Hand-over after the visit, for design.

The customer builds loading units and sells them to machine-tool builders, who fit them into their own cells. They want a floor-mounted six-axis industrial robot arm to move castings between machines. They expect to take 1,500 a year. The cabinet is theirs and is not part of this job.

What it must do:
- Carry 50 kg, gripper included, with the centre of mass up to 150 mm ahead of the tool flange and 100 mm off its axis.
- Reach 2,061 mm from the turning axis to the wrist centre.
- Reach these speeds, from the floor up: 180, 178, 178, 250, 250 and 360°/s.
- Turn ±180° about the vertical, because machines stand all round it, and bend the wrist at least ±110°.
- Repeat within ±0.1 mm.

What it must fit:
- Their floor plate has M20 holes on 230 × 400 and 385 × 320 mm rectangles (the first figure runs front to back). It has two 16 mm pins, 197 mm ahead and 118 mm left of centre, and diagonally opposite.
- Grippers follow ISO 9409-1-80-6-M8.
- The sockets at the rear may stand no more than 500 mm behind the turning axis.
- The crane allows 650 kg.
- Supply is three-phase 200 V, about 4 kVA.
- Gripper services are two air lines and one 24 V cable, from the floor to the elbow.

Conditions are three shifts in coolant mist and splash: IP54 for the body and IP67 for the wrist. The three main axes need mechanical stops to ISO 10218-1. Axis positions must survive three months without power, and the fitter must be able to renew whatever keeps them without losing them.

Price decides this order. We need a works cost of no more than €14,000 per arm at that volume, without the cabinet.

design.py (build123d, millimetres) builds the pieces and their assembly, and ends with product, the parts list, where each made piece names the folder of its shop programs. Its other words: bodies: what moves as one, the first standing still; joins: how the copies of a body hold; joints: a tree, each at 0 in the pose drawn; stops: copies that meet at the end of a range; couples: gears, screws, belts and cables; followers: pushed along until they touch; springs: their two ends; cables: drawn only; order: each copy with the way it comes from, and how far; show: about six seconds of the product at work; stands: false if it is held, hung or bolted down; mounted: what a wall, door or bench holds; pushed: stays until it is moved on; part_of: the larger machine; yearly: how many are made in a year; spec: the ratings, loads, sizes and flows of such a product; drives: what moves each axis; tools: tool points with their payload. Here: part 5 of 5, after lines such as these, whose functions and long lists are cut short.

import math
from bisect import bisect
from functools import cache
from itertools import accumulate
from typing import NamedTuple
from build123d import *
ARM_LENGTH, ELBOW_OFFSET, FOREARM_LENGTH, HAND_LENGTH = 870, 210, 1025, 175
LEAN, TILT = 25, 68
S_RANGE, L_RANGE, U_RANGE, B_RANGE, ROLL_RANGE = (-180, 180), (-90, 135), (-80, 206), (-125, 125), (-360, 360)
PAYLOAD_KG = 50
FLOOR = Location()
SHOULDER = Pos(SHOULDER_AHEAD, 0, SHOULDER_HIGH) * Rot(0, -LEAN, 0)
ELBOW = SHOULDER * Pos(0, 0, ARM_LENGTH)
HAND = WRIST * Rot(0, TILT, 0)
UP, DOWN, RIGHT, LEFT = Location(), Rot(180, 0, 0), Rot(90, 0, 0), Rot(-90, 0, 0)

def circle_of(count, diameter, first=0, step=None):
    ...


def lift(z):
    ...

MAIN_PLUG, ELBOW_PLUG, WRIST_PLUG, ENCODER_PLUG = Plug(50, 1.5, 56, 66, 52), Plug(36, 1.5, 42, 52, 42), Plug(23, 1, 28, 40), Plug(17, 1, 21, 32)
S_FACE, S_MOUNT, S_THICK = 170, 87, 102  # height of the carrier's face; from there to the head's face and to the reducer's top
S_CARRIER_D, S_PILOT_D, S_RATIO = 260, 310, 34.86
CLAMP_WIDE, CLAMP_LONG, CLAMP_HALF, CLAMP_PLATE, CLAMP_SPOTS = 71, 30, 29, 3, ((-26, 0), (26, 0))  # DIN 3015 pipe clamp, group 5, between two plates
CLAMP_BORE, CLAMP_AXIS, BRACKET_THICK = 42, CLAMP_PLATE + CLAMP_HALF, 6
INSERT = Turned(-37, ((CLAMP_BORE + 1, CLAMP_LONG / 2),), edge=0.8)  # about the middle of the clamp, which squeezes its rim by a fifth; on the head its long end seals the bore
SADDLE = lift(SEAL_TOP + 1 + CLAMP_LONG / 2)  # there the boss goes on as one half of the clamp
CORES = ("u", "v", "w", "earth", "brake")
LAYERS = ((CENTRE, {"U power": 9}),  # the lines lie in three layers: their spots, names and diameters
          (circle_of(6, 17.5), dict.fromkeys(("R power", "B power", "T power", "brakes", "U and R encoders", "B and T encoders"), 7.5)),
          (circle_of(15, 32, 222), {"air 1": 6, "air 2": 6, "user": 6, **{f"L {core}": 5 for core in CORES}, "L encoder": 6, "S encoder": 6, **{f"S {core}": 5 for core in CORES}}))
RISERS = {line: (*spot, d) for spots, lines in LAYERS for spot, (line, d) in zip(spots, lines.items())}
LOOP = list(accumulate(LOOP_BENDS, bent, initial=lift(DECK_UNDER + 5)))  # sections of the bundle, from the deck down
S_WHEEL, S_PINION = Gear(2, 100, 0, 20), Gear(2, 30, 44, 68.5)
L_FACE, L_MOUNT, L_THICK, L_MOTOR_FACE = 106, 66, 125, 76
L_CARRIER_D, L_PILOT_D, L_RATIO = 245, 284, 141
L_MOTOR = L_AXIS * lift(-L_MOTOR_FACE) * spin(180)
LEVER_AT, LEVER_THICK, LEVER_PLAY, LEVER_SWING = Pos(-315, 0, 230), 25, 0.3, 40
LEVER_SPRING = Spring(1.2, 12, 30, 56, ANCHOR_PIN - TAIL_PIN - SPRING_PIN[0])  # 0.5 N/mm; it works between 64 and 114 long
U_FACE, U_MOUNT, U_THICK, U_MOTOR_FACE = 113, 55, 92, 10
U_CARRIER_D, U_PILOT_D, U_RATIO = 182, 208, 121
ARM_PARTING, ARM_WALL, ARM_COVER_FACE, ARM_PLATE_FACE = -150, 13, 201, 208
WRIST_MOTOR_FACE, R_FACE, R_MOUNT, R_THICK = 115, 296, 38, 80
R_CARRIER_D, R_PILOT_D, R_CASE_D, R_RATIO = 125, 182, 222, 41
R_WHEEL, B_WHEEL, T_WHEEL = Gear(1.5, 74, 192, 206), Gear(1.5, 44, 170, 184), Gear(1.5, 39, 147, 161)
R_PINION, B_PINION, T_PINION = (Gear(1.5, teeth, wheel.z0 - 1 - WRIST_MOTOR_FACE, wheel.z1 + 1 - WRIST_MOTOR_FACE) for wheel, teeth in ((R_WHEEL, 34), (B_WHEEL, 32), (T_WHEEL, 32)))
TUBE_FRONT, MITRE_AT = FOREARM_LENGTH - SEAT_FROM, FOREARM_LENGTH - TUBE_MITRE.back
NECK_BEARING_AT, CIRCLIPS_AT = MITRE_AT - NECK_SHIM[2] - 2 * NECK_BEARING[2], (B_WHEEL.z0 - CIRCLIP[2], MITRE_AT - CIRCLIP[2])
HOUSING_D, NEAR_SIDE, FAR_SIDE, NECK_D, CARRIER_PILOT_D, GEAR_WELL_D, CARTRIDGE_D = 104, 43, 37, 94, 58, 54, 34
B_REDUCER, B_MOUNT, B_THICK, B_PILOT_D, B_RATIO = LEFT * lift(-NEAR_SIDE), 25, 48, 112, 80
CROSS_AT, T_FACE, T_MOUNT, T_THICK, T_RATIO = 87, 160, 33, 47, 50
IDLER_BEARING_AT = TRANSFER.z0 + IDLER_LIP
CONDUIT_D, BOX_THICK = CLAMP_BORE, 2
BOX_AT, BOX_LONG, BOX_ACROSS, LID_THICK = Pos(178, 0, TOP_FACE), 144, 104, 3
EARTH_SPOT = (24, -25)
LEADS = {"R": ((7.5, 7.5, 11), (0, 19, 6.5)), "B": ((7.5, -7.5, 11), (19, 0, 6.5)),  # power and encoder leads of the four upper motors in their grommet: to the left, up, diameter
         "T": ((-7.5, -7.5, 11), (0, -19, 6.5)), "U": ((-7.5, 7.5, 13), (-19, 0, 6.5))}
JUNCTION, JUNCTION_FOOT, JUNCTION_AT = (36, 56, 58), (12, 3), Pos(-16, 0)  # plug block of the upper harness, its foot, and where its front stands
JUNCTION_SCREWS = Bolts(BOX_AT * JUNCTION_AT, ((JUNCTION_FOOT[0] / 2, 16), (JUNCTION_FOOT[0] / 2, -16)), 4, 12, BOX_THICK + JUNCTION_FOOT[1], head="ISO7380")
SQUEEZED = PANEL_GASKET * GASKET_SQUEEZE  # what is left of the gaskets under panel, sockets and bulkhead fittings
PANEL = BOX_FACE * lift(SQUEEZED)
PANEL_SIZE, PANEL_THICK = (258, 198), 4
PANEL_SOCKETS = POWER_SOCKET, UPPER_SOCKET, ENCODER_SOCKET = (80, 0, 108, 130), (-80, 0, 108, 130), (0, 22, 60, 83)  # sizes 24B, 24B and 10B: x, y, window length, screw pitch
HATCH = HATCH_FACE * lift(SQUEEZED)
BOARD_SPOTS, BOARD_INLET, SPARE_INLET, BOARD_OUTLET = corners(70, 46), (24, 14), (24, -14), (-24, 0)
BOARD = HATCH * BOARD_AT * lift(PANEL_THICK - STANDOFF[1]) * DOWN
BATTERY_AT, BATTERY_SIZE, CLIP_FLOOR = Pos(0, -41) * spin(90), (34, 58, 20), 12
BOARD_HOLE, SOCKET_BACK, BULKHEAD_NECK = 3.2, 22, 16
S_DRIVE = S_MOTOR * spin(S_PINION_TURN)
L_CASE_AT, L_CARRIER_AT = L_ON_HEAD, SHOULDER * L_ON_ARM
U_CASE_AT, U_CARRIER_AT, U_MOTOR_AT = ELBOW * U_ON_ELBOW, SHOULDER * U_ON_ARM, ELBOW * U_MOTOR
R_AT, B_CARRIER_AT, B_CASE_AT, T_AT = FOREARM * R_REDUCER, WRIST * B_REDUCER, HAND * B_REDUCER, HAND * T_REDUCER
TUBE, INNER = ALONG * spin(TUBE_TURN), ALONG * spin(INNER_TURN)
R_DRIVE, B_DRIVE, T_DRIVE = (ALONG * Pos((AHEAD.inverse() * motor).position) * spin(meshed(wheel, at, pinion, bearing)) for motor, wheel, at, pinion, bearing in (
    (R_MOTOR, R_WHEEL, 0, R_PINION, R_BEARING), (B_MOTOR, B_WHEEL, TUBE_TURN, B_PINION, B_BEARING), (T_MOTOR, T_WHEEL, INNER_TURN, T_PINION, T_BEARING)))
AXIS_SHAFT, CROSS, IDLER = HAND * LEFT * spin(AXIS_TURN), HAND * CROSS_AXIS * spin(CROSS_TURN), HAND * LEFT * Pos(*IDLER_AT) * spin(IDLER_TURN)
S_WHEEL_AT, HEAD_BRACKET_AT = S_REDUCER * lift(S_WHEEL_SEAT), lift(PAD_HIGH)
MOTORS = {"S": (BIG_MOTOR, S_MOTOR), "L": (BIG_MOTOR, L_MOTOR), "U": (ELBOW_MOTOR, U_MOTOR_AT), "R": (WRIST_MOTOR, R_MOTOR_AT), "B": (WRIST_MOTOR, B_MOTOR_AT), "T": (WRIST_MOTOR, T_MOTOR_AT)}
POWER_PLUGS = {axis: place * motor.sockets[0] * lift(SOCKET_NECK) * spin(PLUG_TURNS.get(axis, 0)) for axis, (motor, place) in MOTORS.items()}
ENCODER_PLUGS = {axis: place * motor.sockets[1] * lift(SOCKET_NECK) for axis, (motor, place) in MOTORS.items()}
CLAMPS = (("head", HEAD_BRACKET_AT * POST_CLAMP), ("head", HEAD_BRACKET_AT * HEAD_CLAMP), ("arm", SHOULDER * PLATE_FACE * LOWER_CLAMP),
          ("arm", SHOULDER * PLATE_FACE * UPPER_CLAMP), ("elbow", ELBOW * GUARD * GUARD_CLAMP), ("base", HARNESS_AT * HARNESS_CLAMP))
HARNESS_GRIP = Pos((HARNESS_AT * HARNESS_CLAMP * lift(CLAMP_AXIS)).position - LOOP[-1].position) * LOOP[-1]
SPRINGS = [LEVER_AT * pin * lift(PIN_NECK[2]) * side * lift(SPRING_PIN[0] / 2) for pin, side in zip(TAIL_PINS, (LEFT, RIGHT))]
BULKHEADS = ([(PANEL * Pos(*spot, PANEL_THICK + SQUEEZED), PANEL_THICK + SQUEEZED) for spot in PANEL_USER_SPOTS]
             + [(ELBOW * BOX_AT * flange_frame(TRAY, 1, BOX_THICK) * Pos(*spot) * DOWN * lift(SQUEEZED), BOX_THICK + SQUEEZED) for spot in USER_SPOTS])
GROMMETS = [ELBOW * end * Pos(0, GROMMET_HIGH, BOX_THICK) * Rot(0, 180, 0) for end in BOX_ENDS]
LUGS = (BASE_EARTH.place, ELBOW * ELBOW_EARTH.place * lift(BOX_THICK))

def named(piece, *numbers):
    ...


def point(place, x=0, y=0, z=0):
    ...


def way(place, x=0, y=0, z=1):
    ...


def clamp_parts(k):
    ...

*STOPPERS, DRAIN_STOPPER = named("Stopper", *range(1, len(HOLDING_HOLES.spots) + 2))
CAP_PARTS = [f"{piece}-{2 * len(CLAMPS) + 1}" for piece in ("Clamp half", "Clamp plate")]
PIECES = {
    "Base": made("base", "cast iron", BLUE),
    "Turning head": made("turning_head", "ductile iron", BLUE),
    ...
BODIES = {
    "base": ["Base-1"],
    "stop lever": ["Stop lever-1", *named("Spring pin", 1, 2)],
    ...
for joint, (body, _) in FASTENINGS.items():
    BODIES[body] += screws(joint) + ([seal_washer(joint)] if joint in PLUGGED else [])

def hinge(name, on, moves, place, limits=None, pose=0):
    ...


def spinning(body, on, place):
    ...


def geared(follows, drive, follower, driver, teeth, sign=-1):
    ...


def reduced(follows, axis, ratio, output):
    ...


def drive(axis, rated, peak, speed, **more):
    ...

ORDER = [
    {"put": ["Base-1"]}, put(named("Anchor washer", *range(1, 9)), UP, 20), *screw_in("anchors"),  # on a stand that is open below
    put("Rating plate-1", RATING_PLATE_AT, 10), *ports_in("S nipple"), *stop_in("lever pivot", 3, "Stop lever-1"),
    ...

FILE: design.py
# ---------------------------------------------------------------- harness
def via(body, frame, x, y, z, heading=None):
    return [body, point(frame, x, y, z), heading and way(frame, *heading)]


def headed(stations):
    """Where a station gives no heading, the cable runs from the station before toward the one after."""
    through = []
    for k, (body, at, heading) in enumerate(stations):
        before, after = (Vector(*stations[min(max(k + step, 0), len(stations) - 1)][1]) - Vector(*at) for step in (-1, 1))
        blend = (after.normalized() if after.length else after) - (before.normalized() if before.length else before)
        through.append([body, at, heading or [round(v, 4) for v in blend.normalized()]])
    return through


def cable(d, finish, *stations):
    return {"d": d, "finish": finish, "through": headed(stations)}


def alongside(stations, offset):
    """The way of one cable in a bundle: it keeps its offset from the middle, without twist."""
    through = headed(stations)
    beside, last = [], Vector(*through[0][2])
    for body, at, heading in through:
        ahead = Vector(*heading)
        offset -= (last + ahead) * (offset.dot(ahead) / (1 + last.dot(ahead)))
        beside.append([body, [round(v, 3) for v in Vector(*at) + offset], heading])
        last = ahead
    return beside


def through_clamp(k, sense):
    body, place = CLAMPS[k]
    return [via(body, place, 0, sense * y, CLAMP_AXIS, (0, sense, 0)) for y in (-CLAMP_LONG / 2 - 3, CLAMP_LONG / 2 + 3)]


def conduit_way():
    """Its loops leave slack for the whole ranges of L and U."""
    side = -ARM_PLATE_FACE - BRACKET_THICK - CLAMP_AXIS
    return [*through_clamp(0, -1), via("head", FLOOR, -233, -72, 405), via("head", FLOOR, -298, -148, 370), via("head", FLOOR, -278, -220, 367), *through_clamp(1, -1),
            via("arm", SHOULDER, -135, side - 80, -80, (1, -0.35, -0.1)), via("arm", SHOULDER, -2, side - 80, 26, (0, 0.35, 1)), *through_clamp(2, 1), *through_clamp(3, 1),
            via("arm", SHOULDER, -116, side, 700, (-0.1, 0, 1)), via("arm", SHOULDER, -62, side, 845, (0.7, 0, 0.7)), via("elbow", ELBOW, 130, side, 88, (0.9, 0, 0.42)), *through_clamp(4, 1),
            via("elbow", ELBOW, 324, -117, 323), via("elbow", ELBOW, 318, -30, 370), via("elbow", GROMMETS[0], 0, 0, -8, (0, 0, 1)), via("elbow", GROMMETS[0], 0, 0, CONDUIT_END, (0, 0, 1))]


def backward(stations):
    return [[body, at, [-v for v in heading]] for body, at, heading in reversed(stations)]


def up_the_tube(riser):
    """From its terminal on the panel, round the service loop, through the bracket's clamp, round the drum, and up the S axis through the head's clamp."""
    x, y, _ = RISERS[riser]
    slack = [via("base", HARNESS_GRIP, 0, 0, INSERT.start, (0, 0, -1)), *(via("base", FLOOR, *spot) for spot in SERVICE_LOOP)]
    return [via("base", TERMINALS[riser], 0, 0, 0, (0, 0, -1)), *backward(alongside(slack, (HARNESS_GRIP * Pos(x, y)).position - HARNESS_GRIP.position)),
            *(via("base", place, x, y, 0, (0, 0, 1)) for place in (HARNESS_GRIP * lift(INSERT.end), *reversed(LOOP))),
            *(via("head", SADDLE, x, y, z, (0, 0, 1)) for z in (INSERT.start, INSERT.end))]


def trunk(riser, finish, *end):
    """Base to elbow: it enters the conduit over the post."""
    x, y, d = RISERS[riser]
    middle = [via("head", SADDLE, 0, 0, INSERT.end, (0, 0, 1)), *(via("head", FLOOR, *spot) for spot in OVER_THE_POST), *conduit_way()]
    return cable(d, finish, *up_the_tube(riser), *alongside(middle, Vector(x, y, 0))[1:], *end)


def trunk_to_block(riser, finish):
    """It runs straight on from the conduit's end to the plug block."""
    way_there = trunk(riser, finish)
    body, at, heading = way_there["through"][-1]
    ahead = BOX_LONG / 2 - CONDUIT_END - JUNCTION_AT.position.X
    way_there["through"].append([body, [round(v, 3) for v in Vector(*at) + Vector(*heading) * ahead], heading])
    return way_there


def user_line(riser, finish, port, *in_the_box):
    """From a bulkhead fitting on the panel to that one on the junction box."""
    return trunk(riser, finish, *(via("elbow", ELBOW * BOX_AT, *spot) for spot in in_the_box), via("elbow", BULKHEADS[port][0] * NECK_END, 0, 0, 0, (0, 0, 1)))


def into_plug(body, axis, kind):
    outlet = ENCODER_PLUGS[axis] * ENCODER_PLUG.outlet if kind else POWER_PLUGS[axis] * MOTORS[axis][0].plug.outlet
    return via(body, outlet, 0, 0, 0, (0, 0, -1))


def head_power(axis, first, *between):
    """Single cores from the panel to the S or the L motor; above the clamp they lie in a sleeve, from the angle first round its axis."""
    sleeve = [*(via("head", FLOOR, *spot) for spot in between), into_plug("head", axis, 0)]
    mouth = Plane((0, 0, 0), z_dir=headed(sleeve)[0][2]).location
    return [cable(SLEEVE_D, POWER_SHEATH, *sleeve),
            *(cable(RISERS[f"{axis} {core}"][2], EARTH if core == "earth" else POWER_SHEATH, *up_the_tube(f"{axis} {core}"), *alongside(sleeve, (mouth * Pos(*spot)).position))
              for core, spot in zip(CORES, circle_of(len(CORES), 9, first)))]


def head_encoder(axis, *between):
    riser = f"{axis} encoder"
    return cable(RISERS[riser][2], SIGNAL_SHEATH, *up_the_tube(riser), *(via("head", FLOOR, *spot) for spot in between), into_plug("head", axis, 1))


def elbow_lead(axis, kind, *between):
    """From the plug block out through the rear grommet to a motor."""
    left, up, d = LEADS[axis][kind]
    inside = BOX_LONG / 2 + JUNCTION_AT.position.X - JUNCTION[0]
    return cable(d, SHEATHS[kind], *(via("elbow", GROMMETS[1], left, up, z, (0, 0, -1)) for z in (inside, -3)), *(via("elbow", ELBOW, *spot) for spot in between), into_plug("elbow", axis, kind))


def behind(socket_size, x, y):
    return PANEL * Pos(socket_size[0] + x, socket_size[1] + y, PANEL_THICK + SQUEEZED - SOCKET_BACK)


POWER_SHEATH, SIGNAL_SHEATH, HOSE, EARTH = "black rubber", "dark grey plastic", "black plastic", "#9cc22a plastic"
SHEATHS, NECK_END, CONDUIT_END = (POWER_SHEATH, SIGNAL_SHEATH), lift(-BULKHEAD_NECK), 10
SLEEVE_D, OVER_THE_POST = 17, ((-14, -12, 426), (-56, -36, 470), (-92, -43, 563), (-164, -55, 571))
SERVICE_LOOP = ((-257, -33, 72, (-0.1, 0.9, -0.1)), (-255, 40, 58, (0.1, 1, 0)), (-248, 94, 112, (0.3, 0, 1)), (-230, 40, 166, (-0.1, -1.3, 0)), (-268, -4, 144, (-1.3, -0.1, -0.8)))
TERMINALS = {**{f"{axis} {core}": behind(POWER_SOCKET, x, 18 * k - 36) for axis, x in (("S", 8), ("L", -8)) for k, core in enumerate(CORES)},
             **{line: behind(UPPER_SOCKET, 0, 18 * k - 36) for k, line in enumerate(("U power", "R power", "B power", "T power", "brakes"))},
             **{line: behind(ENCODER_SOCKET, 6, 12 * k - 22) for k, line in enumerate(("U and R encoders", "B and T encoders", "S encoder", "L encoder"))},
             **{line: place * NECK_END for line, (place, _) in zip(("air 1", "air 2", "user"), BULKHEADS)}}
# Rails, all from the cabinet by the three panel sockets; its stop circuit opens two contactors and drops the brakes:
#   S, L power   3 x 200 V from two inverters, peak 84 A; power socket 100 A > four single cores of 6 mm2 each > plug 100 A
#   U power      peak 42 A; upper socket 70 A > 4 x 2.5 mm2 > plug block 70 A > lead 13 across > plug 55 A
#   R, B, T      peak 17 A each; upper socket 40 A > 4 x 1.5 mm2 > plug block 40 A > lead 11 across > plug 30 A
#   brakes       24 V, 1 A each; power socket > a pair each to S and L; upper socket > four pairs > plug block > a pair in each power lead
#   encoders     5 V, 0.15 A each, and a serial pair; encoder socket > a plug that no power plug fits
#   back-up      3.6 V, under 1 mA, battery pack > either inlet of the battery board, with a diode behind each > encoder socket > a pair in each encoder cable
#   earth        power sockets > their metal housings on the panel, > lug on the base, > a core to each motor frame, > plug block > lug on tray and elbow housing
#   user         24 V, 3 A, and two air lines, from the panel to the junction box on the elbow
# The lines of S and L branch off above the head's clamp; those of U, R, B and T run on in the conduit to the plug block.
CABLES = [
    cable(CONDUIT_D, "#d4d4d0 plastic", *conduit_way()),
    *(trunk_to_block(line, SIGNAL_SHEATH if "encoders" in line else POWER_SHEATH) for _, lines in LAYERS[:2] for line in lines),
    user_line("air 1", HOSE, 3, (13, 10, 21)),
    user_line("air 2", HOSE, 4, (18, -18, 29), (-1, -2, 53)),
    user_line("user", SIGNAL_SHEATH, 5, (36, -6, 25), (21, 10, 36)),
    *head_power("S", 108, (-2, 26, 414, (0, 0.7, 0.5)), (2, 125, 458)),
    head_encoder("S", (-15, 24, 455), (6, 139, 536), (-23, 192, 555)),
    *head_power("L", -48, (16, 24, 414, (0, 1.1, 0.4)), (16, 88, 420), (16, 192, 427)),
    head_encoder("L", (39, 66, 419), (33, 199, 400), (-7, 272, 511)),
    elbow_lead("R", 0, (63, 31, 388), (72, 140, 362), (25, 156, 322)), elbow_lead("R", 1, (51, 23, 406), (-20, 114, 344)),
    elbow_lead("B", 0, (55, 35, 358), (44, 178, 270), (13, 188, 225)), elbow_lead("B", 1, (67, 56, 367), (54, 184, 280), (-16, 188, 219)),
    elbow_lead("T", 0, (47, -26, 363), (7, -55, 324)), elbow_lead("T", 1, (60, -10, 359), (-18, -54, 317)),
    elbow_lead("U", 0, (21, 4, 387), (-91, 84, 251)), elbow_lead("U", 1, (27, -6, 375), (-110, 86, 243), (-131, 145, 54)),
    *(cable(2, finish, via("base", HATCH * BATTERY_AT, 10, BOARD_INLET[1] + side, -CLIP_FLOOR - BATTERY_SIZE[2], (0, 0, -1)), via("base", HATCH * BATTERY_AT, 24, BOARD_INLET[1] + side, -42),
            via("base", BOARD, BOARD_INLET[0], BOARD_INLET[1] + side, 8, (0, 0, -1))) for side, finish in ((-1.25, "red plastic"), (1.25, "black plastic"))),
    cable(5, SIGNAL_SHEATH, via("base", BOARD, *BOARD_OUTLET, 8, (0, 0, 1)), *(via("base", FLOOR, *spot) for spot in ((-300, 80, 182), (-262, 40, 187), (-240, -30, 187), (-282, -54, 185), (-326, -28, 144))),
          via("base", behind(ENCODER_SOCKET, -6, 12), 0, 0, 0, (0, 0, 1))),
    cable(5, EARTH, via("base", behind(POWER_SOCKET, 0, 48), 0, 0, 0, (0, 0, -1)), *(via("base", FLOOR, *spot) for spot in ((-324, -100, 122), (-300, -106, 50), (-254, -104, 60), (-230, -108, 140))),
          via("base", LUGS[0], 16, 0, 2.6, (-1, 0, 0))),
    cable(3, EARTH, via("elbow", LUGS[1], 16, 0, 2.6, (1, 0, 0)), via("elbow", ELBOW * JUNCTION_SCREWS.place, 0, EARTH_SPOT[1], 10, (-1, 0, 0))),
]

product = {
    "name": "Six-axis industrial robot arm, 50 kg, 2061 mm",
    "yearly": 1500,
    "pieces": PIECES,
    "bodies": BODIES,
    "joins": [
        *([f"6901 outer ring-{n}", seat, "press"] for n, seat in enumerate(("Tube shaft-1",) * 2 + ("Trunnion-1",) * 2 + ("Bearing cartridge-1",) * 2, 1)),
        *([ring_name, seat, "press"] for ring_name, seat in (
            ("Harness bush-1", "Base-1"), ("Trunnion seal-1", "Tilting body-1"), ("Flange dowel-1", "T reducer carrier-1"), ("Seal sleeve-1", "Tube shaft-1"), ("Seal sleeve-2", "Tube shaft-1"),
            ("6000 outer ring-1", "Idler gear-1"), ("6812 inner ring-1", "Trunnion-1"), ("6812 outer ring-1", "Tilting body-1"),
            ("Tube seal-1", "Turning head-1"), ("L input seal-1", "Turning head-1"), ("U input seal-1", "Elbow housing-1"), ("Shaft seal-1", "Forearm-1"), ("Shaft seal-2", "Forearm-1"),
            ("Flange seal-1", "Wrist cap-1"), ("Main dowel-1", "S reducer carrier-1"), ("Main dowel-2", "L reducer carrier-1"), ("Main dowel-3", "U reducer carrier-1"),
            ("Forearm dowel-1", "R reducer carrier-1"), *((dowel, "Forearm-1") for dowel in named("Forearm dowel", 2, 3)), ("Forearm dowel-4", "Wrist housing-1"))),
        *([stopper, "Base-1", "press"] for stopper in STOPPERS), [DRAIN_STOPPER, "Forearm-1", "press"],
        *([standoff, "Battery hatch-1", "press"] for standoff in named("Standoff", 1, 2, 3, 4)),
        *([f"Spring pin-{n}", seat, "press"] for n, seat in enumerate(("Stop lever-1",) * 2 + ("Base-1",) * 2, 1)),
        *([circlip, "Tube shaft-1", "snap"] for circlip in named("Circlip", 1, 2)), ["Idler circlip-1", "Idler gear-1", "snap"],
        ["Grommet-1", "Junction end-1", "snap"], ["Lead grommet-1", "Junction end-2", "snap"], ["Hole plug-1", "Shoulder cover-1", "snap"],
        ["Harness insert-1", CAP_PARTS[0], "clamp"], ["Harness insert-2", clamp_parts(len(CLAMPS) - 1)[1], "clamp"],
        *([end, "Junction tray-1", "weld"] for end in named("Junction end", 1, 2)),  # TIG, all round
        ["6702 inner ring-1", "Inner shaft-1", "glue"],  # retaining compound
        ["Lid gasket-1", "Junction lid-1", "glue"], ["Rating plate-1", "Base-1", "glue"],  # both are self-adhesive
        ["Battery pack-1", "Battery clip-1", "clamp"],
        *([header, "Battery board-1", "glue"] for header in named("Battery header", 1, 2)),  # soldered
    ],
    "joints": [
        hinge("S", "base", "head", lift(S_FACE + S_THICK / 2), S_RANGE),
        hinge("L", "head", "arm", L_CASE_AT * lift(-L_THICK / 2) * DOWN, L_RANGE, -LEAN),
        hinge("U", "arm", "elbow", U_CASE_AT * lift(-U_THICK / 2), U_RANGE),
        hinge("R", "elbow", "forearm", R_AT * lift(-R_THICK / 2), ROLL_RANGE),
        hinge("B", "forearm", "hand", HAND * LEFT, B_RANGE, TILT),
        hinge("T", "hand", "flange", T_AT * lift(-T_THICK / 2), ROLL_RANGE),
        hinge("stop lever", "base", "stop lever", LEVER_AT, (-LEVER_SWING, LEVER_SWING)),
        spinning("S wheel", "head", S_WHEEL_AT), spinning("S rotor", "head", S_DRIVE), spinning("L rotor", "head", L_MOTOR), spinning("U rotor", "elbow", U_MOTOR_AT),
        spinning("R wheel", "elbow", R_AT * lift(-R_THICK)), spinning("R rotor", "elbow", R_DRIVE), spinning("B rotor", "elbow", B_DRIVE), spinning("T rotor", "elbow", T_DRIVE),
        spinning("tube shaft", "forearm", TUBE * lift(NECK_BEARING_AT)), spinning("inner shaft", "forearm", INNER * lift(TUBE_FRONT)), spinning("B input", "forearm", B_CARRIER_AT),
        spinning("axis shaft", "hand", AXIS_SHAFT * lift(FAR_SIDE)), spinning("idler", "hand", IDLER * lift(IDLER_BEARING_AT)),
        spinning("cross shaft", "hand", CROSS * lift(FAR_SIDE)), spinning("T input", "hand", T_AT * lift(-T_THICK)),
    ],
    "followers": [{"joint": "stop lever", "between": ["Stop lever-1", "Buffer-1"], "pushed": True}],  # the two springs bring it back when the sleeve has left
    "springs": [{"copy": f"Lever spring-{n}", "from": ["stop lever", point(place)], "to": ["base", point(place, z=LEVER_SPRING.fitted)]} for n, place in enumerate(SPRINGS, 1)],
    "stops": [{"joint": "stop lever", "at": side * LEVER_SWING, "between": ["Stop lever-1", "Base-1"]} for side in (1, -1)],
    # The wrist is coupled: B rotor = -44/32 x (tube shaft + R), T rotor = -39/32 x (inner shaft + R), inner shaft = axis shaft + B.
    "couples": [
        reduced("S wheel", "S", S_RATIO, "carrier"), geared("S rotor", "S wheel", "S pinion-1", "S wheel-1", (S_PINION.teeth, S_WHEEL.teeth), 1),
        reduced("L rotor", "L", -L_RATIO, "carrier"), reduced("U rotor", "U", -U_RATIO, "carrier"),
        reduced("R wheel", "R", -R_RATIO, "carrier"), geared("R rotor", "R wheel", "R pinion-1", "R wheel-1", (R_PINION.teeth, R_WHEEL.teeth)),
        reduced("B input", "B", -B_RATIO, "case"), geared("tube shaft", "B input", "Tube mitre gear-1", "Input mitre gear-1", (1, 1)),
        geared("B rotor", "tube shaft", "B pinion-1", "B wheel-1", (B_PINION.teeth, B_WHEEL.teeth)),
        reduced("T input", "T", T_RATIO, "carrier"), geared("cross shaft", "T input", "Small mitre gear-3", "Small mitre gear-4", (1, 1)),
        geared("idler", "cross shaft", "Idler gear-1", "Transfer gear-2", (1, 1)), geared("axis shaft", "idler", "Transfer gear-1", "Idler gear-1", (1, 1)),
        geared("inner shaft", "axis shaft", "Small mitre gear-1", "Small mitre gear-2", (1, 1), 1),
        geared("T rotor", "inner shaft", "T pinion-1", "T wheel-1", (T_PINION.teeth, T_WHEEL.teeth)),
    ],
    # Rated: the lesser of the reducer's rating and the motor's torque through the gearing.
    "drives": [drive("S", 1960, 4900, 180), drive("L", 2800, 7800, 178), drive("U", 1078, 2690, 178),
               drive("R", 220, 660, 250), drive("B", 245, 610, 250, **{"with": "R"}), drive("T", 150, 370, 360, **{"with": "B"})],  # T's motor turns with R as well
    "tools": [{"on": "Tool flange-1", "at": point(HAND, HAND_LENGTH), "payload_kg": PAYLOAD_KG}],
    "cables": CABLES,
    "order": ORDER,
    "show": [{"move": {"S": -45, "L": 65, "U": -10, "B": -8}, "seconds": 1.4}, {"move": {"L": 80, "U": -5, "B": -33}, "seconds": 0.6}, {"move": {"T": 180}, "seconds": 0.6},
             {"move": {"S": 135, "L": 25, "U": 15, "B": 20}, "seconds": 1.6}, {"move": {"R": 180}, "seconds": 0.8}, {"move": {"R": 0}, "seconds": 0.8},
             {"move": {"S": 0, "L": 0, "U": 0, "B": 0, "T": 0}, "seconds": 1.2}],
    "stands": False,
    "mounted": ["Base-1"],  # by its eight anchor screws
    "part_of": "robot cell with its floor plate",
    "spec": {"grams": 550000, "volts": 200, "watts": 4000, "ip": 54, "mates": [["Tool flange-1", "PCD 80"]]},  # the wrist is IP67 and the supply 4 kVA
}
